We need a kitchen faucet for people replacing an old two-handle one on a three-hole sink. It has one handle and a spray head that pulls down out of the spout, in a bright polished-metal finish. Plan on 50,000 a year at a mid-market price: it should feel solid, but cost matters. It must cover and seal all three holes, which are 35 to 38 mm across and 101.6 mm apart, on counters up to 40 mm thick. The fitter works on his back with ordinary hand tools and connects to 3/8 inch compression stops.

Wall cabinets hang 457 mm above the counter, the backsplash can be 70 mm behind the hole centres, and the cabinet floor is 760 mm below the counter's top. I want at least 170 mm of reach from the middle hole, 190 mm clear under the spout, and a swing across both bowls. The head should pull out at least 400 mm and go home by itself when let go. Switching between stream and spray is a one-thumb job, 15 N at most. The handle must work with 22 N or less for accessibility. Keep the whole thing under 3 kg.

House pressure is usually 2.8 to 4.1 bar, but rate it for 8.6 bar. Flow is capped at 6.8 L/min at 4.1 bar. It carries drinking water, so the lead-free rules apply, and the pull-out head needs backflow protection to ASME A112.18.3. People will hang things on the spout and yank the handle: allow 60 N down at the spout's end and 45 N at the handle's end. A worn valve must be replaceable from above the sink.

## Design

**What the sink, the cabinet and the hand impose**

The wall cabinet, the reach and the clear height fix the spout's shape. The cabinet below limits how the head can return. The smallest hole, 35 mm, has to pass every hose.

The worst load on the structure is 60 N on the spout. At the full 192 mm reach chosen below, that is 60 × 0.192 = 11.5 N·m at the foot. On the handle, 45 N acts 79.5 mm above the valve's axis: 3.6 N·m. Every wetted joint must hold 8.6 bar.

**A dry body with the water in hoses**

The usual choice is a cast body with waterways. It would have to be pressure-tight, in a lead-free alloy, with a rotary seal under the spout. I run the water in hoses instead. Two supply hoses rise to a plastic inlet seat behind the valve; a third takes mixed water down again, and the pull-down hose carries it up through body and spout. The spout can then swivel without a water seal, and the body can be die-cast zinc. The brass pieces we make stay dry. The bought hose ends are wetted and must be ordered lead-free.

The price is four hoses in one shank. The shank is M33 x 1.5 with a 28 mm bore. The outlet hose, hanging straight from its socket, reaches 13.95 mm from the axis, so the bore has no room to shrink.

**Covering three holes and clamping from below**

The deck plate is 254 x 55 mm, drawn from 0.61 mm stainless sheet. A cast zinc cover with 2 mm walls would weigh about 0.19 kg against 0.07 kg and do no more.

Thin sheet can't carry the clamp, so a ribbed ABS under-plate fills it. Its hub stands on the counter and takes the load. Two 34 mm spigots enter the outer holes and keep the foam gasket around them: its outer edge passes at least 3.6 mm outside a 38 mm hole when centred, and 1.6 mm at worst.

One large nut under the counter would need a large wrench behind the bowl. I use a nut run up by hand, with two M5 screws that push a steel washer upward. Keeping the foot seated takes 11.5 / 0.02175 = 530 N, with the base ring's 43.5 mm foot as the pivot. At 1 N·m each, the screws give about 2 kN together.

**A valve at the side, changed from above**

The spout occupies the body's top, so the valve goes in a side boss, 74 mm above the body's foot. The lever stands upright, tilts 25 degrees outward for flow and turns 45 degrees each way for temperature. Turned back, it reaches 60 mm behind the axis.

The bought 25 mm ceramic cartridge sits in a cup of glass-filled PPS, which a brass nut clamps against a shoulder in the boss. At 8.6 bar the water can push on the cartridge with at most 0.86 × 491 mm² = 420 N; I plan a 2 kN clamp. With handle, trim cap and nut off, the cartridge comes out and the hoses keep the seat in place.

**The arch and its swivel**

The gooseneck is 28.6 mm stainless tube with a 1 mm wall, bent 168 degrees at 85.5 mm radius. A 70 mm radius would reach only about 161 mm.

It turns on a brass post through a 50 mm acetal sleeve. With 0.15 mm of play, the outlet rocks 0.15 / 50 × 192 = 0.6 mm each way. The post is weakest at its thread relief, 18.6 mm outside and 16 mm inside: 11,500 / 286 mm³ = 40 MPa, low for brass. Beside the tube's catch hole the nominal stress is about 24 MPa, or 72 MPa with a factor of three for the hole. An O-ring rubbing in the tube holds the angle.

**Bringing the head home**

A 550 g weight clamped on the hose's rising leg pulls with its full 5.4 N and rises as far as the head travels, 450 mm. A weight riding in the loop would move half as far and save cabinet height, but it pulls with half its force. It would need 1.1 kg and take the faucet past 3 kg.

I estimate that about 2 N is left at the head after friction and its own weight, so docking must be light. Four acetal fingers spread 0.45 mm each over a ramp on the head's shaft. Four keys with sharp ridges turn the head square before the fingers grip.

**Stream, spray and backflow in one head**

Two bought check valves in series sit in the head's inlet, the first with the flow regulator. Below them a spool slides 2.8 mm between two seats: on the upper one, water leaves through the aerator; on the lower one, through 20 silicone nozzles. Seal friction and water pressure hold it, without a spring. A rocker on the back of the head drives it.

At 1 bar the water holds the spool with 0.1 × 41.9 mm² = 4.2 N. With friction I estimate 7 N. A blocked aerator lets the pressure rise to 4.1 bar, and then it is about 20 N. A 14 mm arm, pressed 9 mm from the pivot, would hand all of that to the thumb, 5 N too much. The rocker's upper arm, which is pressed for spray, is therefore 21 mm long, with ribs under it. Pressed 13.5 mm from the pivot, it needs 20 / 1.5 = 13 N, and the thumb moves 4.2 mm instead of 2.8 mm.

The outlet ring unscrews with a 12 mm hex key for cleaning.

**Processes at 50,000 a year**

- **Body, handle and mounting nut:** zinc die castings, which need draft and cores that pull straight. Threads and fits are cut afterwards; body and handle are polished and chromed.
- **Post, shank, base ring and cartridge nut:** turned from brass tube, with reliefs behind shouldered threads.
- **Gooseneck and plate:** stainless, bent over a mandrel and drawn, then polished and chromed. The gooseneck's catch holes stay on its straight ends.
- **Plastic pieces:** injection moulded. Shell and trim cap are ABS for plating; sliding and snapping pieces are acetal.
- **Gaskets and rubber washer:** die-cut; the steel washer is stamped. The nozzle mat is pressed silicone.
- **Bought:** cartridge, hoses, quick connector, check valves, aerator, weight, screws and O-rings.

**Order of assembly**

The seat enters through the side boss and the three hoses screw into it from below. Base ring and shank follow, then cartridge, nut, cap and handle. Post and sleeve go on top, and the gooseneck snaps over them; the collar then snaps into its other end. The head is built separately; its hose is threaded down through spout, body and shank. At the sink come gaskets, plate, under-plate, washers, nut and screws, then the connections and the weight, 510 mm below the shank.

**Check against the brief**

- **Holes and counter:** met. All three holes are covered, and the thread runs out at a 49 mm counter. The seal, with 1.6 mm of gasket outside a hole at worst, is to be tested.
- **Height, reach, clear height:** met, at 410, 192 and 217 mm.
- **Backsplash:** met; the lever needs 60 mm.
- **Cabinet floor:** met; the hose loop hangs 687 mm below the counter's top, and the supply hoses, led aside, end at 705 mm.
- **Swing:** met; the swivel has no stop.
- **Pull-out:** met, 450 mm. The return by itself is to be tested.
- **Thumb force:** met by estimate up to 4.1 bar, at 7 / 1.5 = 5 N in normal use and 13 N with a blocked aerator; to be tested. Back to stream, the water holds the spool only by the seat's area less the gland's, 41.9 - 28.3 = 13.6 mm². The lower arm, pressed 6 mm from the pivot, then needs at most (0.41 × 13.6 + 2.8) × 9 / 6 = 13 N. At 8.6 bar a blocked aerator would take (36 + 2.8) / 1.5 = 26 N, and blocked nozzles (11.7 + 2.8) × 9 / 6 = 22 N on the way back. Both are misses: the seats must shrink from 7.3 to about 5.3 mm, and the gland with them from 6 to about 4.5 mm.
- **Handle force:** to be tested; it is the bought cartridge's.
- **60 N on the spout:** met by calculation with a fresh clamp. The ABS hub then bears 2,000 / 254 mm² = 8 MPa all the time and creeps; the clamp that remains must be worked out and tested against the 530 N.
- **45 N on the handle:** the blade sees about 32 MPa, which zinc bears; the bought cartridge's stem and stops are to be tested.
- **8.6 bar:** to be tested. O-rings are squeezed 16 to 20%, but mould parting lines cross the grooves of spool and valve body, so flash must be kept off.
- **Flow cap:** to be tested with the bought regulator.
- **Backflow and lead rules:** to be tested and certified.
- **Mass:** met, 2.7 kg.
- **Fitting and valve change:** met for stops down to 705 mm below the counter's top, 55 mm above the cabinet floor. Supply hoses of 450 mm would end at about 360 mm, and lower stops would need extensions; these are 450 + (760 - 360) = 850 mm long, for 0.13 kg more. They run off sideways, both toward the handle's side, clear of the weight. A hose to a stop on the other side must be tied clear of the weight's path, and with higher stops the fitter must tie their slack aside. The supply hoses end in 3/8 inch compression nuts. A screwdriver and wrenches do the fitting, and the cartridge comes out from above.
- **Finish:** polished and chromed; its wear is to be tested.
- **Price:** not costed.

Two more weak spots remain in the head. The bypass beside the rocker narrows to 2.9 x 5.2 mm, the tightest of our own passages before the spool. In spray the spool is only lightly seated, so the aerator may drip. Both stay open: the bypass's pressure loss must be worked out, and if the aerator drips, the spool needs a softer seal, because water that seats it harder would also take more thumb force to overcome.

design.py (build123d, millimetres) builds the pieces and their assembly, and ends with product, the parts list, where each made piece names the folder of its shop programs. Its other words: bodies: what moves as one, the first standing still; joins: how the copies of a body hold; joints: a tree, each at 0 in the pose drawn; holds_by: the pair that keeps a setting, or hand, or load; loops: pins that close a linkage; couples: gears, screws, belts and cables; followers: pushed along until they touch; cables: drawn only; order: each copy with the way it comes from, and how far; show: about six seconds of the product at work; stands: false if it is held, hung or bolted down; mounted: what a wall, door or bench holds; comes_out: pulls right out; along: threaded on before the wire is fixed; limbs: a latch, tab or flap that bends as part of its piece; yearly: how many are made in a year; spec: the ratings, loads, sizes and flows of such a product. Part 1 of 2:

FILE: design.py
"""One-handle pull-down kitchen faucet on a deck plate. Heights are measured from the counter's top."""
from functools import cache
from math import cos, radians, sin, sqrt, tan

from build123d import *


DRAFT = 0.6
SLOPE = tan(radians(DRAFT))
LEAD_IN, RELIEF, RELIEF_WIDTH = 0.7, 1.4, 2  # a fine thread's chamfer, and its relief off the diameter
CROWN = 15                                  # half the arc of each bulging side of a rounded square
UP = (Align.CENTER, Align.CENTER, Align.MIN)
DOWN = (Align.CENTER, Align.CENTER, Align.MAX)

# Deck plate
PLATE_LENGTH, PLATE_WIDTH = 254, 55
PLATE_CORNER, PLATE_CORNER_R = (124.5, 22.3), 3.5
PLATE_FOOT, PLATE_TOP, PLATE_DROP, PLATE_FLAT = 0.3, 7.5, 2, 32
PLATE_SHEET, PLATE_EDGE_R, PLATE_SKIRT = 0.61, 1.9, 6
DECK_HOLE, SINK_CENTRES, SPIGOT_D, SPIGOT_DEPTH = 33.6, 203.2, 34, 3  # for an 8 inch sink with holes of 35 to 38
DECK_GASKET, DECK_GASKET_INSET, DECK_GASKET_WIDTH = 3, 1.3, 3.8
BASE_GASKET, BASE_GASKET_HOLE, FOAM_SQUEEZE = 1, 44, 0.35
UNDER_Z = DECK_GASKET * (1 - FOAM_SQUEEZE)
UNDER_FLOOR, UNDER_RIB, UNDER_INSET, UNDER_HUB, UNDER_HUB_WALL = 1.8, 1.3, DECK_GASKET_INSET, 44.4, 2.5

# Body: height, width across the sides, corner radius
BODY_Z, BODY_HEIGHT = PLATE_TOP + BASE_GASKET * (1 - FOAM_SQUEEZE), 186
BODY_ROWS = [(0, 50, 6.5), (47, 47.5, 6), (93, 42.5, 6), (140, 35, 6), (165, 31, 7.5), (BODY_HEIGHT, 28.6, 14.2)]
CAVITY_LOBES = [(37, 11), (-37, 11), (135, 5), (-135, 5)]               # angle and width
BOSS_LOBE, BOSS_LOBE_TIP = 5.8, 17.6
CAVITY_ROWS = [(0, 45, 5), (44, 42.4, 4), (88, 37.6, 4), (132, 31, 4), (176, 23.4, 7)]
VALVE_HEIGHT, BOSS_END, BOSS_BLEND = 74, 47, 8.5
HUB_WIDTH, HUB_CORNER = 38, 4.6
VALVE_Z = BODY_Z + VALVE_HEIGHT

RING_THREAD, RING_HEIGHT, RING_FLANGE, RING_FLANGE_T = 45, 12, 47, 1.5  # M45 x 1
RING_LIP, RING_RELIEF, SPANNER_CIRCLE, SPANNER_HOLE = 29, 2.65, 38.5, 3
RING_FOOT, RING_FOOT_D, RING_TOP, FUNNEL_D = PLATE_TOP - BODY_Z, 43.5, 16, 42
SHANK_THREAD, SHANK_PITCH, SHANK_BORE, SHANK_LENGTH, SHANK_CHAMFER = 33, 1.5, 28, 81, 1  # M33 x 1.5, for a 35 to 38 sink hole
RING_SOCKET, FOOT_SCREWED, FOOT_BORED = 10.5, 13, 15.5
SHANK_END = BODY_Z + RING_SOCKET - SHANK_LENGTH
COUNTER, WASHER_D, RUBBER_T, RUBBER_SQUEEZE, STEEL_T = 30, 56, 1, 0.1, 3.04
NUT_HEIGHT, NUT_D, SCREW_SPAN, SCREW_LENGTH = 9, 40, 45, 16
STEEL_Z = -COUNTER - RUBBER_T * (1 - RUBBER_SQUEEZE) - STEEL_T
NUT_Z = STEEL_Z - 3 - NUT_HEIGHT

# Valve, measured along its own axis from the body's
SEAT_FACE, SEAT_FLOOR, SEAT_LEDGE, SEAT_END, SEAT_CUP, SEAT_FLANGE = 17, 3.5, 25, 31, 28.8, 31.8
INLET_PORTS, OUTLET_PORT, PORT_D = [(-6, 4.5), (6, 4.5)], (0, -3), 4.6
PEGS, PEG_D = [(-8, -5.5), (8, -5.5)], 2.5
INLET_X, INLET_Y, INLET_MOUTH, OUTLET_X, OUTLET_MOUTH, BARREL_D = -1, 6.2, -10.5, 9.2, -14, 13  # the supply hoses' ferrules pass beside the outlet's barrel
TAIL_THREAD, SUPPLY_TAIL, OUTLET_TAIL, TAIL_SEAL_D, TAIL_SEAL = 8, 12, 10, 8.9, 4       # M8 x 1 hose tails
TAIL_TAPPED, TAIL_DRILLED = 1.5, 3.5        # beyond a tail's tip
SOCKETS = [((INLET_X, -INLET_Y, INLET_MOUTH), SUPPLY_TAIL), ((INLET_X, INLET_Y, INLET_MOUTH), SUPPLY_TAIL), ((OUTLET_X, 0, OUTLET_MOUTH), OUTLET_TAIL)]
CHIN_WIDTH, WINDOW_PLAY = 2 * INLET_Y + BARREL_D, 0.25
CARTRIDGE_D, CARTRIDGE_NECK = 25, 18                                    # 25 mm ceramic-disc cartridge
DISC_FACE, ROTOR_FACE, SHOULDER, PIVOT, NECK_END, STEM_END = 29, 38.5, 43, 47, 50, 70.5
STEM, STEM_ARM, TILT, MIX = 7, 10, 25, 45
CLAMP_THREAD, CLAMP_START, CLAMP_END, CLAMP_TOP, CLAMP_FLATS = 33, 36.5, 45.3, 51, 24    # M33 x 1
CLAMP_PILOT, CLAMP_BORE = CARTRIDGE_D + 0.3, CARTRIDGE_NECK + 1
BOSS_THREAD_END, BOSS_BORE = 35, CLAMP_THREAD - 1
CAP_THREAD, CAP_SCREWED, CAP_R, CAP_HEIGHT, CAP_MOUTH, CAP_FLANGE = 28, 4.5, 16.6, 10.5, 24.6, 36.8  # M28 x 1
CAP_BORE = [(CAP_THREAD - 1, 0), (CAP_THREAD - 1, 6.5), (CAP_MOUTH, 8.5)]
HUB_RIM, HUB_RELIEF, HUB_FACE, HUB_FACE_R, HUB_PARTING = 50.5, 23, 74.7, 95, 71.2
BLADE_WIDTH, BLADE_BACK, BLADE_TOP, BLADE_BLEND = 12.5, 68.3, 79.5, 6
SOCKET_START, SOCKET_BOSS, SET_SCREW_X, PLUG_D, PLUG_SEAT = 56, 13, 67, 6, -14

POST_THREAD, POST_SCREWED, POST_BORE = 20, 10, 16                       # M20 x 1
SLEEVE_D, SLEEVE_BORE, SLEEVE_HEIGHT, SLEEVE_FLANGE, SLEEVE_RIBS = 26.2, 22.7, 50, 0.8, 6
POST_NECK, POST_TOP, POST_HEAD_D, POST_SLOT, POST_SLOT_DEPTH = SLEEVE_HEIGHT + 0.4, SLEEVE_HEIGHT + 8.4, 26, 4, 2.5
JOURNAL, JOURNAL_PLAY, WAIST_START, WAIST_D = 5, 0.15, 8, 20.4
POST_GROOVE_Z, POST_GROOVE_WIDTH, POST_GROOVE_D = POST_NECK + 1.3, 2.65, 23.2
CATCH_D, CATCH_HOLE, CATCH_PROUD, SLEEVE_CATCH, COLLAR_CATCH = 4.4, 4.8, 0.8, 12, 20

# Gooseneck
TUBE_D, TUBE_WALL = 28.575, 1
TUBE_RISE, BEND_R, BEND_ANGLE, TUBE_TIP = 115, 85.5, 168, 38.5
POST_Z = BODY_Z + BODY_HEIGHT
TUBE_Z = POST_Z + SLEEVE_FLANGE

# Spray head, measured up its axis from the top of the shell
COLLAR_RIM, COLLAR_D, COLLAR_BORE, COLLAR_BASE, COLLAR_HEIGHT, FINGER_T = 1, 26.4, 19.7, 8, 29, 1.2
DOCK_KEY, DOCK_KEY_D, DOCK_KEY_TOP, KEY_PLAY = 2.6, 22.5, 14, 0.3          # the keys turn the head before the fingers grip it
SHELL_LENGTH, SHELL_WIDTH, SHELL_CORNER, SHELL_LIP = 70, 32, 4, 2
SHELL_BORE, SHELL_MOUTH, SHELL_THREADED, SHELL_BORED, KEY_WIDTH = 25, 20.2, 6, 8, 3
OUTLET_THREAD, OUTLET_SCREWED = 29, 5                                   # M29 x 1
SHAFT_D, SHAFT_NECK, SHAFT_TOP, SHAFT_RAMP, DOCK_GRIP = 19.6, 17.6, 35, 27.5, 0.45
HOSE_THREAD, HOSE_SCREWED, HOSE_TAPPED, HOSE_SEAL_D = 15, 7, 7.5, 13    # M15 x 1
CHECK_D, CHECK_LENGTH, HOSE_NOSE = 12, 10.5, 15
CHECK_SEAT = SHAFT_TOP - HOSE_NOSE - 2 * CHECK_LENGTH - 0.3             # the hose's end shuts both check valves in
CHECK_JOINT, CHECK_RING, CHECK_LAND = CHECK_SEAT + CHECK_LENGTH, 2, 4   # where the two meet; their O-rings and the seal land lie so far each side
ROCKER_PIVOT, ROCKER_PIN, ROCKER_LENGTH, ROCKER_WIDTH, ROCKER_FACE = (9, -31), 2.6, 31, 9, 16.2
ROCKER_OFFSET = 5.5                         # the upper arm, pressed for spray, is 21 long and the lower one 10
ROCKER_T, POCKET_WIDTH, POCKET_HEIGHT, POCKET_RIM, HEEL = 2.2, 7.4, 15, 7.6, 8.2
EAR_T, EAR_WIDTH, EAR_ROOT, EAR_TOP, EAR_GRIP = 1.3, 7, 2.5, 11.7, 0.7
SPOOL_D, SPOOL_BORE, SPOOL_NECK, SPOOL_HEAD_D, STROKE = 5.7, 6, 3.2, 7.1, 2.8
BYPASS_Y, BYPASS = -6.25, (5.8, 3.5)
CUP_RIM, SPRAY_PORT, UPPER_SEAT, CHAMBER_D, CHAMBER_SEAL_D, VALVE_FOOT = -43.5, -48.3, -53.3, 16.2, 18.2, -61.5
SEAT_BORE, SEAT_CONE, SEAT_ENTRY = 7.3, 0.6, 0.3  # wider than the gland ring, which passes the spray ports untouched
LOWER_SEAT = UPPER_SEAT + 2 * SEAT_ENTRY - STROKE
OUTLET_FLOOR, MAT_T, MAT_SQUEEZE, MAT_D, OUTLET_HEX = -67.5, 2.2, 0.2, 23, 12
INSERT_FOOT = OUTLET_FLOOR + MAT_T * (1 - MAT_SQUEEZE)
AERATOR_D, AERATOR_HEIGHT, STREAM_D, AIR_BORE, AIR_GAP, AERATOR_SEAL = 13, 7.5, 10, 14.4, 0.8, 1.6
AERATOR_Z = OUTLET_FLOOR + AIR_GAP
AERATOR_TOP = AERATOR_Z + AERATOR_HEIGHT
NOZZLES, NOZZLE_CIRCLE, NOZZLE_D, NOZZLE_BORE, NOZZLE_PROUD = 20, 19.5, 2.1, 0.9, 1.4
ROCK, ROCK_STOP = 17.8, 10.5                # the rocker's swing, which gives the stroke; a heel lands so far from the middle

# Under the counter
HOSE_D, HOSE_BORE, SUPPLY_LENGTH, OUTLET_LENGTH = 9.5, 5.5, 825, 275
HOSE_DROP, HOSE_BEND, HOSE_SPLAY, TAIL_FERRULE = 137, 60, 25, 18        # below the shank the hoses bend away from the weight's path
FERRULE_D, FERRULE_LENGTH, CONNECTOR_LENGTH = 10.6, 16, 32
PULL, PULL_HOSE_D, PULL_HOSE_X, WEIGHT_D, WEIGHT_LENGTH, LOOP_R = 450, 10, -8.8, 44, 60, 50
WEIGHT_Z = SHANK_END - 60 - PULL - WEIGHT_LENGTH / 2
LOOP_Z = WEIGHT_Z - WEIGHT_LENGTH / 2 - LOOP_R


@cache
def pillow(width, corner):
    """A square with bulging sides and round corners; a circle when the corner is half the width."""
    c, s = cos(radians(CROWN)), sin(radians(CROWN))
    centre = s * (width / 2 - corner) / (1 - c + s)
    x, y, tip = centre + corner * c, centre + corner * s, centre + corner / sqrt(2)
    with BuildLine() as outline:
        for turn in range(0, 360, 90):
            points = [Vector(p).rotate(Axis.Z, turn) for p in ((x, -y), (width / 2, 0), (x, y), (tip, tip), (y, x))]
            ThreePointArc(points[:3])
            ThreePointArc(points[2:])
    return Face(outline.wire())


def lofted(rows):
    """A smooth solid through rounded squares: (height, width, corner radius)."""
    return Solid.make_loft([Pos(0, 0, z) * pillow(width, corner).outer_wire() for z, width, corner in rows])


def revolved(*profile):
    """A solid of revolution about z from its half section: (radius, height)."""
    with BuildPart() as solid:
        with BuildSketch(Plane.XZ):
            Polygon(*profile, align=None)
        revolve(axis=Axis.Z)
    return solid.part


def stepped(*steps):
    """A round core about z through (diameter, height)."""
    return revolved((0, steps[0][1]), *[(d / 2, z) for d, z in steps], (0, steps[-1][1]))


def male_thread(d, shoulder, tip):
    """The steps of a thread, from the relief at its shoulder to the chamfer at its tip."""
    way = 1 if tip > shoulder else -1
    start = shoulder + way * RELIEF_WIDTH
    return [(d - RELIEF, shoulder), (d - RELIEF, start), (d, start), (d, tip - way * LEAD_IN), (d - 2 * LEAD_IN, tip)]


def along_x(x):
    return Plane.YZ.offset(x)


def along_y(y):
    return Plane(origin=(0, y, 0), x_dir=(-1, 0, 0), z_dir=(0, 1, 0))


def washer(outside, inside, thickness):
    with BuildPart() as ring:
        with BuildSketch():
            Circle(outside / 2)
            Circle(inside / 2, mode=Mode.SUBTRACT)
        extrude(amount=thickness)
    return ring.part


def crossed(*half):
    """Two plates that cross on the z axis, from half of their outline: (width from the middle, height)."""
    with BuildPart() as cross:
        for plane in (Plane.XZ, Plane.YZ):
            with BuildSketch(plane):
                Polygon(*half, *[(-x, z) for x, z in half[::-1]], align=None)
            extrude(amount=TUBE_D, both=True)
    return cross.part


def o_ring(bore, cord):
    return Solid.make_torus((bore + cord) / 2, cord / 2)


# ---- Deck plate and mounting

def plate_outline(inset):
    x, y = (v - inset for v in PLATE_CORNER)
    with BuildSketch() as outline:
        with BuildLine():
            for way in (1, -1):
                ThreePointArc((-x, way * y), (0, way * (PLATE_WIDTH / 2 - inset)), (x, way * y))
                ThreePointArc((way * x, -y), (way * (PLATE_LENGTH / 2 - inset), 0), (way * x, y))
        make_face()
        fillet(outline.vertices(), max(PLATE_CORNER_R - inset, 1))
    return outline.face()


@cache
def plate_form(inset, foot):
    """The plate as a solid block, its skin moved in by inset: flat under the body, falling to both ends."""
    top, end = PLATE_TOP - inset, PLATE_LENGTH / 2 + 1
    with BuildPart() as form:
        loft([Pos(0, 0, z) * plate_outline(inset + (z - PLATE_FOOT) * tan(radians(PLATE_SKIRT))) for z in (foot, PLATE_TOP + 1)])
        with BuildSketch(Plane.XZ):
            with BuildLine():
                Line((-PLATE_FLAT, top), (PLATE_FLAT, top))
                for way in (1, -1):
                    TangentArc((way * PLATE_FLAT, top), (way * end, top - PLATE_DROP), tangent=(way, 0))
                Polyline((-end, top - PLATE_DROP), (-end, foot - 1), (end, foot - 1), (end, top - PLATE_DROP))
            make_face()
        extrude(amount=PLATE_WIDTH, both=True, mode=Mode.INTERSECT)
        rim = [e for e in form.edges() if e.bounding_box().min.Z > foot + 1 and (abs(e.center().Y) > 5 or abs(e.center().X) > PLATE_FLAT + 1)]
        fillet(rim, PLATE_EDGE_R - inset)
    return form.part


def make_deck_plate():
    with BuildPart() as plate:
        add(plate_form(0, PLATE_FOOT))
        add(plate_form(PLATE_SHEET, PLATE_FOOT - 1), mode=Mode.SUBTRACT)
        Cylinder(DECK_HOLE / 2, 2 * PLATE_TOP, align=UP, mode=Mode.SUBTRACT)
    return plate.part


def make_under_plate():
    """A ribbed filler: its hub stands on the counter and carries the clamp load, its spine and rings the plate's ends.
    The rings run on below as spigots in the outer sink holes, which keep the gasket round those holes."""
    floor, top = UNDER_Z + UNDER_FLOOR, PLATE_TOP - PLATE_SHEET
    with BuildSketch() as rings:
        with GridLocations(SINK_CENTRES, 0, 2, 1):
            Circle(SPIGOT_D / 2)
            Circle(SPIGOT_D / 2 - UNDER_RIB, mode=Mode.SUBTRACT)
    with BuildPart() as under:
        with BuildSketch(Plane.XY.offset(floor)):
            add(rings.sketch)
            with GridLocations(110.4, 0, 2, 1):
                Rectangle(60.4, UNDER_RIB)
                with GridLocations(26, 0, 2, 1):
                    Rectangle(UNDER_RIB, 42)
        extrude(amount=top - floor, taper=DRAFT)
        add(plate_form(PLATE_SHEET, PLATE_FOOT - 1), mode=Mode.INTERSECT)
        extrude(Pos(0, 0, UNDER_Z) * plate_outline(UNDER_INSET), UNDER_FLOOR, dir=(0, 0, 1))
        with BuildSketch(Plane.XY.offset(UNDER_Z)):
            add(rings.sketch)
        extrude(amount=-UNDER_Z - SPIGOT_DEPTH, taper=DRAFT)
        outer, inner = UNDER_HUB / 2, UNDER_HUB / 2 - UNDER_HUB_WALL
        add(revolved((inner + 0.1, 0), (outer - 0.1, 0), (outer, UNDER_Z), (outer - 0.1, top), (inner + 0.1, top), (inner, UNDER_Z)))
        Cylinder(DECK_HOLE / 2, floor, align=UP, mode=Mode.SUBTRACT)
    return under.part


def make_deck_gasket():
    """A self-adhesive frame of closed-cell foam, which seals the under-plate's rim on the counter."""
    with BuildPart() as gasket:
        with BuildSketch():
            add(plate_outline(DECK_GASKET_INSET))
            add(plate_outline(DECK_GASKET_INSET + DECK_GASKET_WIDTH), mode=Mode.SUBTRACT)
        extrude(amount=DECK_GASKET, dir=(0, 0, 1))
    return gasket.part


def make_base_gasket():
    with BuildPart() as gasket:
        with BuildSketch():
            add(pillow(*BODY_ROWS[0][1:]))
            Circle(BASE_GASKET_HOLE / 2, mode=Mode.SUBTRACT)
        extrude(amount=BASE_GASKET)
    return gasket.part


def make_base_ring():
    """It joins body and shank; its foot bears on the plate and sets the base gasket's squeeze, and its top funnels the pull-down hose into the shank."""
    with BuildPart() as ring:
        add(stepped((RING_FOOT_D, RING_FOOT), (RING_FOOT_D, 0), (RING_FLANGE, 0), (RING_FLANGE, RING_FLANGE_T), *male_thread(RING_THREAD, RING_FLANGE_T, RING_HEIGHT)))
        Cylinder(FUNNEL_D / 2, RING_TOP, align=UP)
        add(stepped((SHANK_THREAD, RING_FOOT), (SHANK_THREAD, RING_SOCKET), (RING_LIP, RING_SOCKET), (RING_LIP, RING_HEIGHT), (FUNNEL_D - 1, RING_TOP)), mode=Mode.SUBTRACT)
        with Locations((0, 0, RING_SOCKET)):
            Cylinder(SHANK_THREAD / 2 + 0.2, RING_RELIEF, align=DOWN, mode=Mode.SUBTRACT)
        with Locations((0, 0, RING_FOOT)), PolarLocations(SPANNER_CIRCLE / 2, 2):
            Cylinder(SPANNER_HOLE / 2, SPANNER_HOLE, align=UP, mode=Mode.SUBTRACT)
    return ring.part


def make_shank():
    with BuildPart() as shank:
        add(washer(SHANK_THREAD, SHANK_BORE, SHANK_LENGTH))
        chamfer(shank.edges().filter_by(GeomType.CIRCLE).group_by(SortBy.RADIUS)[-1], SHANK_CHAMFER)
        chamfer(shank.edges().filter_by(GeomType.CIRCLE).group_by(SortBy.RADIUS)[0], 0.5)
    return shank.part


def make_rubber_washer():
    return washer(WASHER_D, DECK_HOLE, RUBBER_T)


def make_steel_washer():
    return washer(WASHER_D, DECK_HOLE, STEEL_T)


def make_mounting_nut():
    with BuildPart() as nut:
        add(stepped((NUT_D, 0), (NUT_D - 0.5, NUT_HEIGHT)))
        with BuildSketch():
            SlotCenterToCenter(SCREW_SPAN, 10.5)
        extrude(amount=NUT_HEIGHT, taper=1.5)
        fillet([e for e in nut.edges(Select.NEW) if e.bounding_box().size.Z > 1], 2)
        Cylinder(SHANK_THREAD / 2, NUT_HEIGHT, align=UP, mode=Mode.SUBTRACT)
        with GridLocations(SCREW_SPAN, 0, 2, 1):
            Cylinder(2.5, NUT_HEIGHT, align=UP, mode=Mode.SUBTRACT)
    return nut.part


# ---- Body and valve

@cache
def body_cavity():
    """It follows the skin, but toward the foot it is round for the thread, with a lobe that lightens each corner."""
    with BuildPart() as cavity:
        add(stepped((RING_THREAD - 1.6, 0), (RING_THREAD - 5.6, BODY_HEIGHT)))
        for angle, width in CAVITY_LOBES:
            for z in (0, 150):
                with BuildSketch(Plane.XY.offset(z)), PolarLocations(20, 1, angle):
                    RectangleRounded(15 - 2 * SLOPE * z, width - 2 * SLOPE * z, 0.8)
            loft()
        add(lofted(CAVITY_ROWS), mode=Mode.INTERSECT)
    return cavity.part


@cache
def body_outside():
    with BuildPart() as body:
        add(lofted(BODY_ROWS))
        extrude(along_x(0) * Pos(0, VALVE_HEIGHT) * pillow(HUB_WIDTH, HUB_CORNER), BOSS_END, dir=(1, 0, 0))
        fillet(body.edges(Select.NEW), BOSS_BLEND)
        fillet(body.faces().sort_by(Axis.X)[-1].edges(), 0.5)
    return body.part


def boss_core():
    """The valve's room as cast: a shoulder for the inlet seat, a window that passes its sockets and keys it, and a lobe that lightens each corner."""
    inner, ledge = 10, SEAT_LEDGE + 0.3
    with BuildPart() as core:
        add(stepped((SEAT_CUP + 0.3, inner), (SEAT_CUP + 0.6, ledge), (BOSS_BORE - 0.8, ledge), (BOSS_BORE - 0.3, BOSS_END)))
        for angle in (45, -45):
            with BuildSketch(Plane.XY.offset(BOSS_END)):
                RectangleRounded(2 * BOSS_LOBE_TIP, BOSS_LOBE, 1.5, rotation=angle)
            extrude(amount=inner - BOSS_END, taper=DRAFT)
        for width, depth, end in ((CHIN_WIDTH, -INLET_MOUTH, BOSS_END), (BARREL_D - 0.3, -OUTLET_MOUTH, ledge)):
            play = WINDOW_PLAY + SLOPE * (end - ledge)
            with BuildSketch(Plane.XY.offset(end)):
                RectangleRounded(width + 2 * play, depth + play, 0.8, align=(Align.CENTER, Align.MAX))
            extrude(amount=inner - end, taper=DRAFT)
    return along_x(0) * Pos(0, VALVE_HEIGHT) * core.part

def make_body():
    with BuildPart() as body:
        add(body_outside())
        add(body_cavity(), mode=Mode.SUBTRACT)
        add(boss_core(), mode=Mode.SUBTRACT)
        add(along_x(0) * Pos(0, VALVE_HEIGHT) * stepped((BOSS_BORE, SEAT_LEDGE), (BOSS_BORE, BOSS_THREAD_END),
                                                        (CLAMP_THREAD, BOSS_THREAD_END), (CLAMP_THREAD, BOSS_END)), mode=Mode.SUBTRACT)
        add(stepped((RING_FLANGE + 0.2, 0), (RING_FLANGE + 0.2, RING_FLANGE_T), (RING_THREAD, RING_FLANGE_T), (RING_THREAD, FOOT_SCREWED),
                    (RING_THREAD - 1, FOOT_SCREWED), (RING_THREAD - 1, FOOT_BORED)), mode=Mode.SUBTRACT)
        with Locations((0, 0, BODY_HEIGHT)):
            Cylinder(POST_THREAD / 2, POST_SCREWED + 1, align=DOWN, mode=Mode.SUBTRACT)
    return body.part


def seat_bore(tail):
    """A hose socket in the inlet seat, as moulded, from its mouth up."""
    return Rot(0, 0, 180) * stepped((TAIL_SEAL_D + 0.6, 0), (TAIL_SEAL_D + 0.04, 0.5), (TAIL_SEAL_D - 0.04, TAIL_SEAL), (TAIL_THREAD - 1.1, TAIL_SEAL),
                                    (TAIL_THREAD - 1.4, tail + TAIL_DRILLED), (3.6, tail + 6))


def seat_pocket():
    """The cartridge's pilot in the inlet seat, with the ports and peg holes in its floor."""
    with BuildPart() as pocket:
        add(stepped((CARTRIDGE_D + 0.2, SEAT_FACE), (CARTRIDGE_D + 0.45, SEAT_END - 0.6), (CARTRIDGE_D + 1.6, SEAT_END)))
        for places, d, end in ((INLET_PORTS, PORT_D, INLET_X), ([OUTLET_PORT], PORT_D, OUTLET_X), (PEGS, PEG_D + 0.2, SEAT_FACE - 2)):
            with Locations(*places):
                add(stepped((d - 2 * SLOPE * (SEAT_FACE - end), end), (d, SEAT_FACE)))
    return along_x(0) * pocket.part


def make_inlet_seat():
    """A cup for the cartridge, with three hose sockets behind it. It goes in through the boss: its flange takes the nut's clamp
    to the shoulder there, its square chin takes the handle's torque, and the hoses keep it in while a cartridge is changed."""
    back = SEAT_FACE - SEAT_FLOOR
    with BuildPart() as seat:
        add(along_x(0) * stepped((SEAT_CUP, back - 1), (SEAT_CUP, SEAT_LEDGE - 0.02), (SEAT_FLANGE - 0.6, SEAT_LEDGE), (SEAT_FLANGE, SEAT_LEDGE + 0.3), (SEAT_FLANGE, SEAT_END)))
        with BuildSketch(along_x(back - 1)):
            Trapezoid(CHIN_WIDTH, -INLET_MOUTH, 90 - DRAFT, rotation=180, align=(Align.CENTER, Align.MIN))
        extrude(amount=SEAT_LEDGE - back + 1.3)
        with BuildSketch(Plane.XZ):
            Polygon((0, -SEAT_CUP), (back + 0.4, -SEAT_CUP), (back, 0), (back + 0.4, SEAT_CUP), (0, SEAT_CUP), align=None)
        extrude(amount=SEAT_CUP, both=True, mode=Mode.SUBTRACT)
        for (x, y, mouth), tail in SOCKETS:
            with Locations((x, y)):
                add(stepped((BARREL_D - 0.3, mouth), (BARREL_D, 0), (BARREL_D - 0.2, mouth + tail + 4.5), (7, mouth + tail + 8)))
        with BuildSketch(along_x(INLET_X)):
            with Locations(*INLET_PORTS):
                Circle(PORT_D / 2 + 2)
                Trapezoid(PORT_D + 4.1, INLET_PORTS[0][1], 89, align=(Align.CENTER, Align.MAX))
        extrude(amount=SEAT_FACE - INLET_X - 1)
        for mouth, tail in SOCKETS:
            with Locations(mouth):
                add(seat_bore(tail), mode=Mode.SUBTRACT)
                Cylinder(FERRULE_D / 2 + 0.2, 1, align=DOWN, mode=Mode.SUBTRACT)  # clears the cup's rim for the ferrule
                Cylinder(TAIL_THREAD / 2, tail + TAIL_TAPPED, align=UP, mode=Mode.SUBTRACT)
                Cylinder(TAIL_THREAD / 2 - 0.5, tail + TAIL_DRILLED, align=UP, mode=Mode.SUBTRACT)
        add(seat_pocket(), mode=Mode.SUBTRACT)
    return seat.part


def make_cartridge_case():  # the case with its fixed disc
    with BuildPart() as case:
        add(along_x(0) * stepped((CARTRIDGE_D, SEAT_FACE), (CARTRIDGE_D, SHOULDER), (CARTRIDGE_NECK, SHOULDER), (CARTRIDGE_NECK, NECK_END)))
        add(along_x(0) * stepped((22.6, DISC_FACE), (22.6, ROTOR_FACE + 2.05), (15, ROTOR_FACE + 2.05), (15, NECK_END)), mode=Mode.SUBTRACT)
        with BuildSketch(along_x(SEAT_FACE)):
            with Locations(*PEGS):
                Circle(PEG_D / 2)
        extrude(amount=-1.7)
        with BuildSketch(along_x(SEAT_FACE)):
            with Locations(*INLET_PORTS, OUTLET_PORT):
                Circle(4.1)
        extrude(amount=1.2, mode=Mode.SUBTRACT)
        for port, window, d in zip((*INLET_PORTS, OUTLET_PORT), ((-2.3, 4), (2.3, 4), (0, -1.3)), (3.8, 3.8, 5)):
            loft([along_x(SEAT_FACE + 1.2) * Pos(port) * Face(Wire.make_circle(PORT_D / 2)), along_x(DISC_FACE) * Pos(window) * Face(Wire.make_circle(d / 2))], mode=Mode.SUBTRACT)
    return case.part


def make_cartridge_disc():  # the moving disc in its carrier
    with BuildPart() as disc:
        with BuildSketch(along_x(DISC_FACE)):
            Circle(11.2)
            with Locations((0, -4.4)):
                Circle(11.2, mode=Mode.INTERSECT)
        extrude(amount=ROTOR_FACE - DISC_FACE - 0.05)
        with BuildSketch(along_x(DISC_FACE)):
            with Locations((0, -2.2)):
                SlotOverall(8, 6.6, rotation=90)
        extrude(amount=3.5, mode=Mode.SUBTRACT)
        with Locations((ROTOR_FACE, 0, 0)):
            Box(8, STEM + 0.1, 4.1, mode=Mode.SUBTRACT)
    return disc.part


def make_cartridge_rotor():
    with BuildPart() as rotor:
        add(along_x(0) * stepped((22.4, ROTOR_FACE), (22.4, ROTOR_FACE + 2), (14.9, ROTOR_FACE + 2), (14.9, NECK_END)))
        with Locations((PIVOT, 0, 0)):
            for angle in (0, TILT):
                Box(10, STEM + 0.1, STEM + 0.05, rotation=(0, angle, 0), mode=Mode.SUBTRACT)
                Box(24, STEM + 0.1, 4.1, rotation=(0, angle, 0), mode=Mode.SUBTRACT)
            Cylinder(1.3, 15, rotation=(90, 0, 0), mode=Mode.SUBTRACT)
    return rotor.part


def make_cartridge_stem():
    with BuildPart() as stem:
        with BuildSketch(Plane.XZ):
            with Locations((PIVOT, 0)):
                Circle(STEM / 2)
                Rectangle(STEM_END - PIVOT, STEM, align=(Align.MIN, Align.CENTER))
                Rectangle(STEM_ARM, 2.4, align=(Align.MAX, Align.CENTER))
            with Locations((PIVOT - STEM_ARM, 0)):
                Circle(2)
        extrude(amount=STEM / 2, both=True)
        with Locations((PIVOT, 0, 0)):
            Cylinder(1.25, 14, rotation=(90, 0, 0))
    return stem.part


def make_cartridge_nut():
    with BuildPart() as nut:
        with Locations((0, 0, CLAMP_START)):
            Cylinder(CLAMP_THREAD / 2, CLAMP_END - CLAMP_START, align=UP)
        chamfer(nut.edges().filter_by(GeomType.CIRCLE), LEAD_IN)
        add(stepped(*male_thread(CAP_THREAD, CLAMP_END, CLAMP_TOP)))
        add(stepped((CLAMP_PILOT + 1, CLAMP_START), (CLAMP_PILOT, CLAMP_START + 0.5), (CLAMP_PILOT, SHOULDER), (CLAMP_BORE, SHOULDER), (CLAMP_BORE, CLAMP_TOP)), mode=Mode.SUBTRACT)
        with Locations((0, 0, CLAMP_END + 1)), GridLocations(0, CLAMP_FLATS + 5, 1, 2):
            Box(CAP_THREAD, 5, 10, align=UP, mode=Mode.SUBTRACT)
    return nut.part


def make_trim_cap():
    """A dome about the stem's pivot, which the hub rides over."""
    with BuildPart() as cap:
        Sphere(CAP_R, arc_size1=0, align=None)
        Cylinder(CAP_FLANGE / 2, 1.1, align=UP)
        add(stepped(*CAP_BORE, (CAP_MOUTH, CAP_R)), mode=Mode.SUBTRACT)
        Cylinder(CAP_THREAD / 2, CAP_SCREWED, align=UP, mode=Mode.SUBTRACT)
        split(bisect_by=Plane.XY.offset(CAP_HEIGHT), keep=Keep.BOTTOM)
    return cap.part


def make_handle():
    with BuildPart() as handle:
        with BuildSketch(along_x(BLADE_BACK)) as paddle:
            add(pillow(HUB_WIDTH, HUB_CORNER))
            Rectangle(BLADE_WIDTH, BLADE_TOP, align=(Align.CENTER, Align.MIN))
            fillet(paddle.vertices().group_by(Axis.Y)[-1], 2.5)
            fillet([v for v in paddle.vertices() if abs(abs(v.X) - BLADE_WIDTH / 2) < 0.01 and 0 < v.Y < HUB_WIDTH], BLADE_BLEND)
        extrude(amount=HUB_FACE - BLADE_BACK + 1)
        with Locations((HUB_FACE - HUB_FACE_R, 0, 0)):
            Cylinder(HUB_FACE_R, 4 * BLADE_TOP, mode=Mode.INTERSECT)
        fillet(handle.faces().sort_by(Axis.X)[-1].edges(), 0.8)
        add(along_x(0) * lofted([(HUB_RIM, HUB_WIDTH - 0.4, HUB_CORNER), (BLADE_BACK, HUB_WIDTH, HUB_CORNER)]))
        add(along_x(0) * lofted([(HUB_RIM, HUB_WIDTH - 3.2, 3.4), (HUB_PARTING - 0.5, HUB_WIDTH - 4.2, 3.4)]), mode=Mode.SUBTRACT)
        with BuildSketch(Plane.XZ):
            Polygon((HUB_RIM, 0), (HUB_RIM, -20), (HUB_RIM + 20 * tan(radians(HUB_RELIEF)), -20), align=None)
        extrude(amount=HUB_WIDTH, both=True, mode=Mode.SUBTRACT)
        add(along_x(0) * stepped((SOCKET_BOSS - 0.8, SOCKET_START), (SOCKET_BOSS, HUB_PARTING)))
        with BuildSketch(along_x(HUB_PARTING)):
            with Locations((0, -11.3)):
                Rectangle(9, 13.6)
        extrude(amount=-8.1, taper=1.5)
        fillet([e for e in handle.edges() if abs(e.center().X - HUB_PARTING + 0.5) < 0.01 and e.bounding_box().size.X < 0.01], 0.6)
        with BuildSketch(along_x(SOCKET_START)):
            Rectangle(STEM + 0.4, STEM + 0.4)
        extrude(amount=STEM_END - SOCKET_START, taper=DRAFT, mode=Mode.SUBTRACT)
        with Locations((SET_SCREW_X, 0, 0)):
            add(stepped((PLUG_D + 0.15, -HUB_WIDTH / 2), (PLUG_D - 0.05, PLUG_SEAT), (5, PLUG_SEAT), (5, 0)), mode=Mode.SUBTRACT)
    return handle.part


def make_plug():
    with BuildPart() as plug:
        Cylinder(PLUG_D / 2 + 0.25, 4.6, align=DOWN)
        chamfer(plug.edges().filter_by(GeomType.CIRCLE), 0.5)
    return plug.part


# ---- Swivel and gooseneck

def sleeve_bore(z):
    return SLEEVE_BORE + 2 * SLOPE * z


def journal(z):
    return sleeve_bore(z) - JOURNAL_PLAY, z


POST_WAIST = [journal(JOURNAL), (WAIST_D, WAIST_START), (WAIST_D, POST_NECK - WAIST_START), journal(POST_NECK - JOURNAL)]


def make_post():
    """Two journals for the sleeve, a waist for its tongue, and a head that keeps it down."""
    with BuildPart() as post:
        add(stepped(journal(0), *POST_WAIST, journal(POST_NECK), (POST_HEAD_D, POST_NECK), (POST_HEAD_D, POST_TOP - 1.5), (POST_HEAD_D - 1, POST_TOP)))
        add(stepped(*male_thread(POST_THREAD, 0, -POST_SCREWED)))
        with Locations((0, 0, POST_GROOVE_Z)):
            add(washer(TUBE_D, POST_GROOVE_D, POST_GROOVE_WIDTH), mode=Mode.SUBTRACT)
        add(stepped((POST_BORE + 1, -POST_SCREWED), (POST_BORE, 0.5 - POST_SCREWED), (POST_BORE, POST_TOP - 2), (POST_BORE + 4, POST_TOP)), mode=Mode.SUBTRACT)
        with Locations((0, 0, POST_TOP)):
            Box(TUBE_D, POST_SLOT, POST_SLOT_DEPTH, align=DOWN, mode=Mode.SUBTRACT)
    return post.part


def catch(z):
    """A button on the +y side that clicks into a hole of the gooseneck; its top is a ramp."""
    bore = TUBE_D / 2 - TUBE_WALL
    with BuildPart() as button:
        with BuildSketch(along_y(bore - 1)):
            with Locations((0, z)):
                Circle(CATCH_D / 2)
        extrude(amount=1 + CATCH_PROUD)
        split(bisect_by=Plane((0, bore + CATCH_PROUD, z), z_dir=(0, 2, 0.9)), keep=Keep.BOTTOM)
    return button.part


def make_sleeve():
    """Its ribs crush a little in the gooseneck, and so take up the scatter of the tube's bore."""
    with BuildPart() as sleeve:
        add(stepped((TUBE_D - 0.4, 0), (TUBE_D - 0.4, SLEEVE_FLANGE), (SLEEVE_D, SLEEVE_FLANGE), (SLEEVE_D, SLEEVE_HEIGHT - 1), (SLEEVE_D - 0.6, SLEEVE_HEIGHT)))
        with PolarLocations(TUBE_D / 2 - TUBE_WALL - 0.97, SLEEVE_RIBS):
            add(stepped((2, SLEEVE_FLANGE), (2, SLEEVE_HEIGHT - 3), (1.2, SLEEVE_HEIGHT - 1)))
        add(stepped((sleeve_bore(0), 0), (sleeve_bore(SLEEVE_HEIGHT), SLEEVE_HEIGHT)), mode=Mode.SUBTRACT)
        with BuildSketch(along_y(0)):
            with Locations((0, SLEEVE_CATCH - 3.8)):
                Rectangle(8.4, 18, align=(Align.CENTER, Align.MIN))
            with Locations((0, SLEEVE_CATCH - 2.4)):
                Rectangle(5.6, 18, align=(Align.CENTER, Align.MIN), mode=Mode.SUBTRACT)
        extrude(amount=TUBE_D, mode=Mode.SUBTRACT)
        add(catch(SLEEVE_FLANGE + SLEEVE_CATCH))
    return sleeve.part


def on_bend(angle, beyond=0):
    """A place on the gooseneck's centre line, so far round the bend and straight on; z points back along the tube."""
    return Pos(0, -BEND_R, TUBE_RISE) * Rot(angle, 0, 0) * Pos(0, BEND_R, beyond) * Rot(180, 0, 0)


def make_gooseneck():
    with BuildPart() as tube:
        with BuildLine() as path:
            Line((0, 0, 0), on_bend(0).position)
            ThreePointArc(*(on_bend(a).position for a in (0, 90, BEND_ANGLE)))
            Line(on_bend(BEND_ANGLE).position, on_bend(BEND_ANGLE, TUBE_TIP).position)
        with BuildSketch():
            Circle(TUBE_D / 2)
            Circle(TUBE_D / 2 - TUBE_WALL, mode=Mode.SUBTRACT)
        sweep(path=path.line)
        with Locations(Pos(0, 0, SLEEVE_CATCH), on_bend(BEND_ANGLE, TUBE_TIP - COLLAR_CATCH)):  # catch holes
            add(along_y(0) * Solid.make_cylinder(CATCH_HOLE / 2, TUBE_D), mode=Mode.SUBTRACT)
    return tube.part


def collar_slots():
    """Tapering gaps that part the collar's four fingers."""
    return crossed((5, COLLAR_BASE), (5.5, COLLAR_HEIGHT + 1))


def collar_bore():
    """It narrows gently to the fingers' lips, which bear under the ramp of the head's shaft. Four keyways flare until they meet
    in sharp ridges at the mouth, so that the head turns square as it docks."""
    lip, keyway = SHAFT_D - 2 * DOCK_GRIP, (DOCK_KEY + KEY_PLAY) / 2
    with BuildPart() as bore:
        add(stepped((DOCK_KEY_D + 1.7, 0), (DOCK_KEY_D + 0.7, 1), (DOCK_KEY_D + 0.4, COLLAR_BASE)))
        add(crossed((keyway + 7.3, 0), (keyway, COLLAR_BASE - 1.2), (keyway, COLLAR_BASE)), mode=Mode.INTERSECT)
        add(stepped((COLLAR_BORE + 1.5, 0), (COLLAR_BORE + 0.35, 3), (COLLAR_BORE, SHAFT_RAMP - 6), (lip, SHAFT_RAMP - 1.5), (lip, SHAFT_RAMP - 0.65),
                    (SHAFT_D + 0.3, SHAFT_RAMP + 0.5), (SHAFT_D + 0.4, COLLAR_HEIGHT)))
    return bore.part


def make_collar():
    """Between the fingers stand four staves that keep it upright in the tube; one carries the catch."""
    finger, stave = COLLAR_BORE + 2 * FINGER_T, COLLAR_RIM + COLLAR_CATCH + 3
    with BuildPart() as collar:
        add(stepped((TUBE_D - 0.6, 0), (TUBE_D - 0.6, COLLAR_RIM), (COLLAR_D, COLLAR_RIM), (COLLAR_D, COLLAR_BASE), (finger + 0.2, COLLAR_BASE + 1), (finger, COLLAR_HEIGHT)))
        add(collar_slots(), mode=Mode.SUBTRACT)
        add(collar_bore(), mode=Mode.SUBTRACT)
        with BuildPart():
            outside = COLLAR_D / 2
            add(revolved((outside - 1.6, COLLAR_BASE), (outside, COLLAR_BASE), (outside, stave - 1), (outside - 0.3, stave), (outside - 1.3, stave)))
            add(crossed((2.8, COLLAR_BASE), (2.4, COLLAR_HEIGHT)), mode=Mode.INTERSECT)
        add(catch(COLLAR_RIM + COLLAR_CATCH))
    return collar.part


# ---- Spray head

def rocker_window():
    with BuildPart() as window:
        with BuildSketch(along_y(8)):
            with Locations((0, ROCKER_PIVOT[1] + ROCKER_OFFSET)):
                SlotOverall(ROCKER_LENGTH + 3, ROCKER_WIDTH + 0.6, rotation=90)
        extrude(amount=25)
    return window.part


def shell_core():
    """The shell's room as moulded, with notches in the lip for the valve body's keys."""
    with BuildPart() as core:
        add(stepped((OUTLET_THREAD - 1.25, -SHELL_LENGTH), (OUTLET_THREAD - 1.4, SHELL_BORED - SHELL_LENGTH), (SHELL_BORE, -SHELL_LIP), (SHELL_MOUTH, -SHELL_LIP), (SHELL_MOUTH, 0)))
        Box(KEY_WIDTH + KEY_PLAY, SHELL_BORE / 2 - 0.3, SHELL_LIP, align=(Align.CENTER, Align.MAX, Align.MAX))
        with PolarLocations(0, 2, angular_range=180):
            Box(DOCK_KEY + KEY_PLAY, DOCK_KEY_D + KEY_PLAY, SHELL_LIP, align=DOWN)
    return core.part


def make_shell():
    with BuildPart() as shell:
        add(lofted([(-SHELL_LENGTH, SHELL_WIDTH, SHELL_CORNER), (0, *BODY_ROWS[-1][1:])]))
        fillet(shell.edges().group_by(Axis.Z)[-1] + shell.edges().group_by(Axis.Z)[0], 0.4)
        add(shell_core(), mode=Mode.SUBTRACT)
        with Locations((0, 0, -SHELL_LENGTH)):  # the outlet ring's thread
            Cylinder(OUTLET_THREAD / 2 - 0.5, SHELL_BORED, align=UP, mode=Mode.SUBTRACT)
            Cylinder(OUTLET_THREAD / 2, SHELL_THREADED, align=UP, mode=Mode.SUBTRACT)
        add(rocker_window(), mode=Mode.SUBTRACT)
    return shell.part


def valve_inlet():
    """Under the hose's thread and seal, a lead-in and a drafted pocket, with a parallel land at the O-rings of both 12 mm check valve inserts."""
    nose = SHAFT_TOP - HOSE_NOSE - 0.5
    return stepped((HOSE_THREAD - 1, SHAFT_TOP), (HOSE_THREAD - 1, nose + 6), (HOSE_SEAL_D, nose + 5), (HOSE_SEAL_D, nose), (CHECK_D + 0.1, nose - 1),
                   (CHECK_D, CHECK_JOINT + CHECK_LAND), (CHECK_D, CHECK_JOINT - CHECK_LAND), (CHECK_D - 0.12, CHECK_SEAT), (10.9, CHECK_SEAT), (10.5, -21.5))


def valve_outlet():
    with BuildPart() as core:
        add(stepped((CHAMBER_SEAL_D + 0.6, VALVE_FOOT), (CHAMBER_SEAL_D, VALVE_FOOT + 0.6), (CHAMBER_SEAL_D, VALVE_FOOT + 3), (CHAMBER_D + 0.1, VALVE_FOOT + 3), (CHAMBER_D, UPPER_SEAT),
                    (SEAT_BORE + 2 * SEAT_CONE, UPPER_SEAT), (SEAT_BORE, UPPER_SEAT + SEAT_CONE), (SEAT_BORE - 0.1, SPRAY_PORT + 1.7), (SPOOL_BORE, SPRAY_PORT + 2.7),
                    (SPOOL_BORE, ROCKER_PIVOT[1] - POCKET_HEIGHT / 2 + 0.5)))
        with BuildSketch(Plane.XY.offset(UPPER_SEAT)):
            with Locations((0, BYPASS_Y)):
                SlotOverall(*BYPASS)
        extrude(amount=36.5, taper=0.5)
    return core.part

def valve_pocket():
    """The rocker's room; its mouth flares, so that the pins spread the ears."""
    mouth = POCKET_WIDTH / 2 + EAR_GRIP
    with BuildPart() as pocket:
        with BuildSketch(along_y(-SPOOL_BORE / 2 - 0.05)):
            with Locations((0, ROCKER_PIVOT[1])):
                Rectangle(POCKET_WIDTH - 0.25, POCKET_HEIGHT - 0.25)
        extrude(amount=32, taper=-DRAFT)
        with BuildSketch(Plane.XY.offset(ROCKER_PIVOT[1])):
            Polygon((-mouth, 28), (-mouth, EAR_TOP), (-POCKET_WIDTH / 2 + 0.1, EAR_TOP - 1.3), (POCKET_WIDTH / 2 - 0.1, EAR_TOP - 1.3), (mouth, EAR_TOP), (mouth, 28), align=None)
        extrude(amount=EAR_WIDTH / 2, both=True)
    return pocket.part


def make_valve_body():
    """Above, the inlet in a docking shaft that has no step to catch on the collar, and four keys that end in sharp ridges, sloping at 45 degrees;
    water passes the rocker's dry pocket by a bypass to the chamber under the upper seat."""
    with BuildPart() as valve:
        for z in (-3, DOCK_KEY_TOP + 3):
            with BuildSketch(Plane.XY.offset(z)):
                RegularPolygon(DOCK_KEY_D / 2 + DOCK_KEY_TOP - z, 4)
        loft()
        Cylinder(DOCK_KEY_D / 2, 2 * SHAFT_TOP, mode=Mode.INTERSECT)
        add(crossed((DOCK_KEY / 2, -3), (DOCK_KEY / 2, SHAFT_TOP)), mode=Mode.INTERSECT)
        add(stepped((SHAFT_NECK + 0.2, SHAFT_TOP), (SHAFT_D, SHAFT_RAMP + 2), (SHAFT_D, SHAFT_RAMP), (SHAFT_NECK, SHAFT_RAMP - 1.5), (SHAFT_NECK, 20), (SHAFT_D, COLLAR_BASE - 1),
                    (SHAFT_D, -SHELL_LIP + 0.03), (SHELL_BORE - 0.4, -SHELL_LIP - 0.03), (SHELL_BORE - 0.4, -4), (15, -4.2), (14.6, -23), (7, -23.5)))
        with Locations((0, 0, -0.6)):  # the key that lines the rocker up with its window
            Box(KEY_WIDTH, SHELL_BORE / 2 - 0.6, SHELL_LIP, align=(Align.CENTER, Align.MAX, Align.MAX))
        add(stepped((8, CUP_RIM + 1.5), (26.2, CUP_RIM + 1.2), (26.2, CUP_RIM), (21.4, CUP_RIM - 0.1), (21.4, CUP_RIM - 2), (23.5, CUP_RIM - 2.05), (23.5, CUP_RIM - 2.8), (8, CUP_RIM - 3)))
        add(stepped((8, UPPER_SEAT + 2.8), (21, UPPER_SEAT + 2.5), (21, VALVE_FOOT)))
        with BuildSketch(Plane.XY.offset(UPPER_SEAT)):
            with Locations((0, -2.5)):
                SlotOverall(14.4, 9.4, rotation=90)
        extrude(amount=38.5)
        with BuildSketch(along_x(0)):
            half = [(0, 9), (POCKET_RIM, 9), (POCKET_RIM, EAR_WIDTH / 2 + 0.6), (ROCKER_PIVOT[0], EAR_WIDTH / 2 + 0.6), (EAR_TOP, 1.8)]
            with Locations((0, ROCKER_PIVOT[1])):
                Polygon(*[(y, -z) for y, z in half], *half[::-1], align=None)
        extrude(amount=POCKET_WIDTH / 2 + EAR_T, both=True, taper=DRAFT)
        for core in (valve_inlet(), valve_outlet(), valve_pocket()):
            add(core, mode=Mode.SUBTRACT)
        with Locations((0, 0, SHAFT_TOP)):
            Cylinder(HOSE_THREAD / 2, HOSE_TAPPED, align=DOWN, mode=Mode.SUBTRACT)
        with BuildSketch(along_x(0)):
            with Locations(ROCKER_PIVOT):
                Circle(ROCKER_PIN / 2 + 0.1)
            with Locations((0, SPRAY_PORT)):
                Circle(1.6)
            with Locations((EAR_ROOT, ROCKER_PIVOT[1])), GridLocations(0, EAR_WIDTH + 1.2, 1, 2):
                Rectangle(POCKET_RIM, 1.2, align=(Align.MIN, Align.CENTER))
        extrude(amount=6, both=True, mode=Mode.SUBTRACT)
    return valve.part


SPOOL_FORK = ROCKER_PIVOT[1] + STROKE / 2
SPOOL_GLAND, SPOOL_HEAD = -41, UPPER_SEAT + SEAT_ENTRY


def make_spool():
    """From the top: the groove for the rocker's fork, the gland ring's groove, a neck, and the head, whose flanks hold
    three quarters of its seal and enter the seats. Both rings are fitted with silicone grease."""
    with BuildPart() as spool:
        add(stepped((SPOOL_NECK, SPOOL_HEAD), (SPOOL_NECK, SPOOL_FORK + 2)))
        for z, groove, root, d in ((SPOOL_FORK, 3, SPOOL_NECK, SPOOL_D), (SPOOL_GLAND, 2, 3.6, SPOOL_D), (SPOOL_HEAD, 2.4, 4.1, SPOOL_HEAD_D)):
            with Locations((0, 0, z)):
                add(stepped((d - 1.5, -groove / 2 - 1.3), (d, -groove / 2 - 0.7), (d, -groove / 2), (root, -groove / 2),
                            (root, groove / 2), (d, groove / 2), (d, groove / 2 + 0.7), (d - 1.5, groove / 2 + 1.3)))
    return spool.part


def rocker_gap():
    with BuildPart() as gap:
        with BuildSketch(along_y(ROCKER_FACE - ROCKER_PIVOT[0] - ROCKER_T)):
            Rectangle(SPOOL_NECK + 0.1, ROCKER_LENGTH)
        extrude(amount=-32, taper=-DRAFT)
    return gap.part


def make_rocker():
    """About its pivot: a crowned key on two legs, whose round tips straddle the spool; a hard press lands their heels on the pocket's rim."""
    arm = ROCKER_PIVOT[0]
    face = ROCKER_FACE - arm
    heel = (POCKET_RIM - arm + HEEL * sin(radians(ROCK_STOP))) / cos(radians(ROCK_STOP))
    half = [(-arm, 1), (-arm + 2.5, 1), (heel, 2.6), (heel, HEEL), (heel + 1, HEEL), (face - 2, 6.8)]
    with BuildPart() as rocker:
        with BuildSketch(along_y(face - ROCKER_T)):
            with Locations((0, ROCKER_OFFSET)):
                SlotOverall(ROCKER_LENGTH, ROCKER_WIDTH, rotation=90)
        extrude(amount=3)
        with Locations((0, face - 15, ROCKER_OFFSET)):
            Cylinder(15, ROCKER_LENGTH, mode=Mode.INTERSECT)
        with BuildSketch(along_x(0)):
            Polygon(*[(y, -z) for y, z in half], *half[::-1], align=None)
            Polygon((heel + 1, 0), (face - 2, 0), (face - 2, 15), (heel + 1, HEEL), align=None)  # ribs under the long arm
            with Locations((-arm, 0)):
                Circle(1.4)
        extrude(amount=POCKET_WIDTH / 2 - 0.25, both=True)
        add(rocker_gap(), mode=Mode.SUBTRACT)
        for side in (90, -90):
            add(Rot(0, side, 0) * stepped((ROCKER_PIN, 3), (ROCKER_PIN, POCKET_WIDTH / 2 + EAR_GRIP)))
    return rocker.part


def make_insert():
    """The lower seat over the aerator's pocket, which widens to bring air to the aerator's side; its flange passes the spray water and clamps the mat."""
    flange, ceiling = INSERT_FOOT + 1.6, AERATOR_TOP + AERATOR_SEAL
    with BuildPart() as insert:
        add(stepped((CHAMBER_D - 1, LOWER_SEAT), (CHAMBER_D - 0.4, LOWER_SEAT - 0.5), (CHAMBER_D - 0.4, VALVE_FOOT + 0.9), (CHAMBER_SEAL_D - 0.4, VALVE_FOOT + 0.9),
                    (CHAMBER_SEAL_D - 0.3, flange + 1.5), (MAT_D, flange + 1.5), (MAT_D + 0.1, INSERT_FOOT)))
        with Locations((0, 0, flange + 1.4)), PolarLocations(9.7, 6):
            Box(2, 1.4, VALVE_FOOT - flange - 1.4, align=UP)
        add(stepped((AIR_BORE, INSERT_FOOT), (AIR_BORE - 0.1, AERATOR_TOP - 2.3), (AERATOR_D + 0.3, AERATOR_TOP - 1.7), (AERATOR_D + 0.2, ceiling), (SEAT_BORE + 0.4, ceiling),
                    (SEAT_BORE, LOWER_SEAT - SEAT_CONE), (SEAT_BORE + 2 * SEAT_CONE, LOWER_SEAT)), mode=Mode.SUBTRACT)
        with Locations((0, 0, INSERT_FOOT)):
            add(washer(NOZZLE_CIRCLE + 1.6, NOZZLE_CIRCLE - 2.4, 1.6), mode=Mode.SUBTRACT)
        with BuildSketch(Plane.XY.offset(flange)):
            with Locations(*[Rot(0, 0, a) for a in range(13, 360, 60)]):
                SlotArc(Edge.make_circle(NOZZLE_CIRCLE / 2, start_angle=0, end_angle=34), 1.4)
        extrude(amount=1.5, mode=Mode.SUBTRACT)
    return insert.part


def make_nozzle_mat():
    with BuildPart() as mat:
        add(Pos(0, 0, OUTLET_FLOOR) * washer(MAT_D, AIR_BORE, MAT_T))
        tip = -SHELL_LENGTH - NOZZLE_PROUD
        with PolarLocations(NOZZLE_CIRCLE / 2, NOZZLES):
            add(stepped((NOZZLE_D + 0.1, OUTLET_FLOOR), (NOZZLE_D - 0.1, tip)))
            add(stepped((NOZZLE_BORE + 0.3, OUTLET_FLOOR + MAT_T), (NOZZLE_BORE, tip)), mode=Mode.SUBTRACT)
    return mat.part


def make_outlet_ring():
    """The stream leaves by a socket for a 12 mm hex key (ISO 2936), which undoes the ring. The aerator stands on six lugs, and draws its air between them."""
    foot = -SHELL_LENGTH
    with BuildPart() as ring:
        add(stepped((OUTLET_THREAD, foot), (OUTLET_THREAD, foot + OUTLET_SCREWED - LEAD_IN), (OUTLET_THREAD - 2 * LEAD_IN, foot + OUTLET_SCREWED), (27, foot + OUTLET_SCREWED), (26.5, CUP_RIM)))
        add(stepped((MAT_D + 0.3, OUTLET_FLOOR), (23.8, CUP_RIM - 3), (23.8, CUP_RIM - 0.3), (24.2, CUP_RIM)), mode=Mode.SUBTRACT)
        with BuildSketch(Plane.XY.offset(OUTLET_FLOOR)):
            with PolarLocations(OUTLET_HEX / 2, 6, 30):
                Rectangle(3, 3.6)
            Circle(AIR_BORE / 2 - 0.1, mode=Mode.INTERSECT)
        extrude(amount=AIR_GAP)
        with BuildSketch(Plane.XY.offset(foot)):
            RegularPolygon(OUTLET_HEX / 2 + 0.05, 6, major_radius=False)
        extrude(amount=AERATOR_Z - foot, taper=-DRAFT, mode=Mode.SUBTRACT)
        with Locations((0, 0, foot)), PolarLocations(NOZZLE_CIRCLE / 2, NOZZLES):
            Cylinder(NOZZLE_D / 2 + 0.08, OUTLET_FLOOR - foot, align=UP, mode=Mode.SUBTRACT)
    return ring.part



def make_aerator():  # its case, air windows and outlet screen
    with BuildPart() as aerator:
        add(washer(AERATOR_D, STREAM_D, AERATOR_HEIGHT))
        with Locations((0, 0, 3.6)), PolarLocations(AERATOR_D / 2, 6):
            Box(4, 3, 1.4, mode=Mode.SUBTRACT)
        with BuildSketch():
            Circle(STREAM_D / 2)
            with HexLocations(1.1, 4, 4):
                Circle(0.85, mode=Mode.SUBTRACT)
        extrude(amount=2)
    return aerator.part
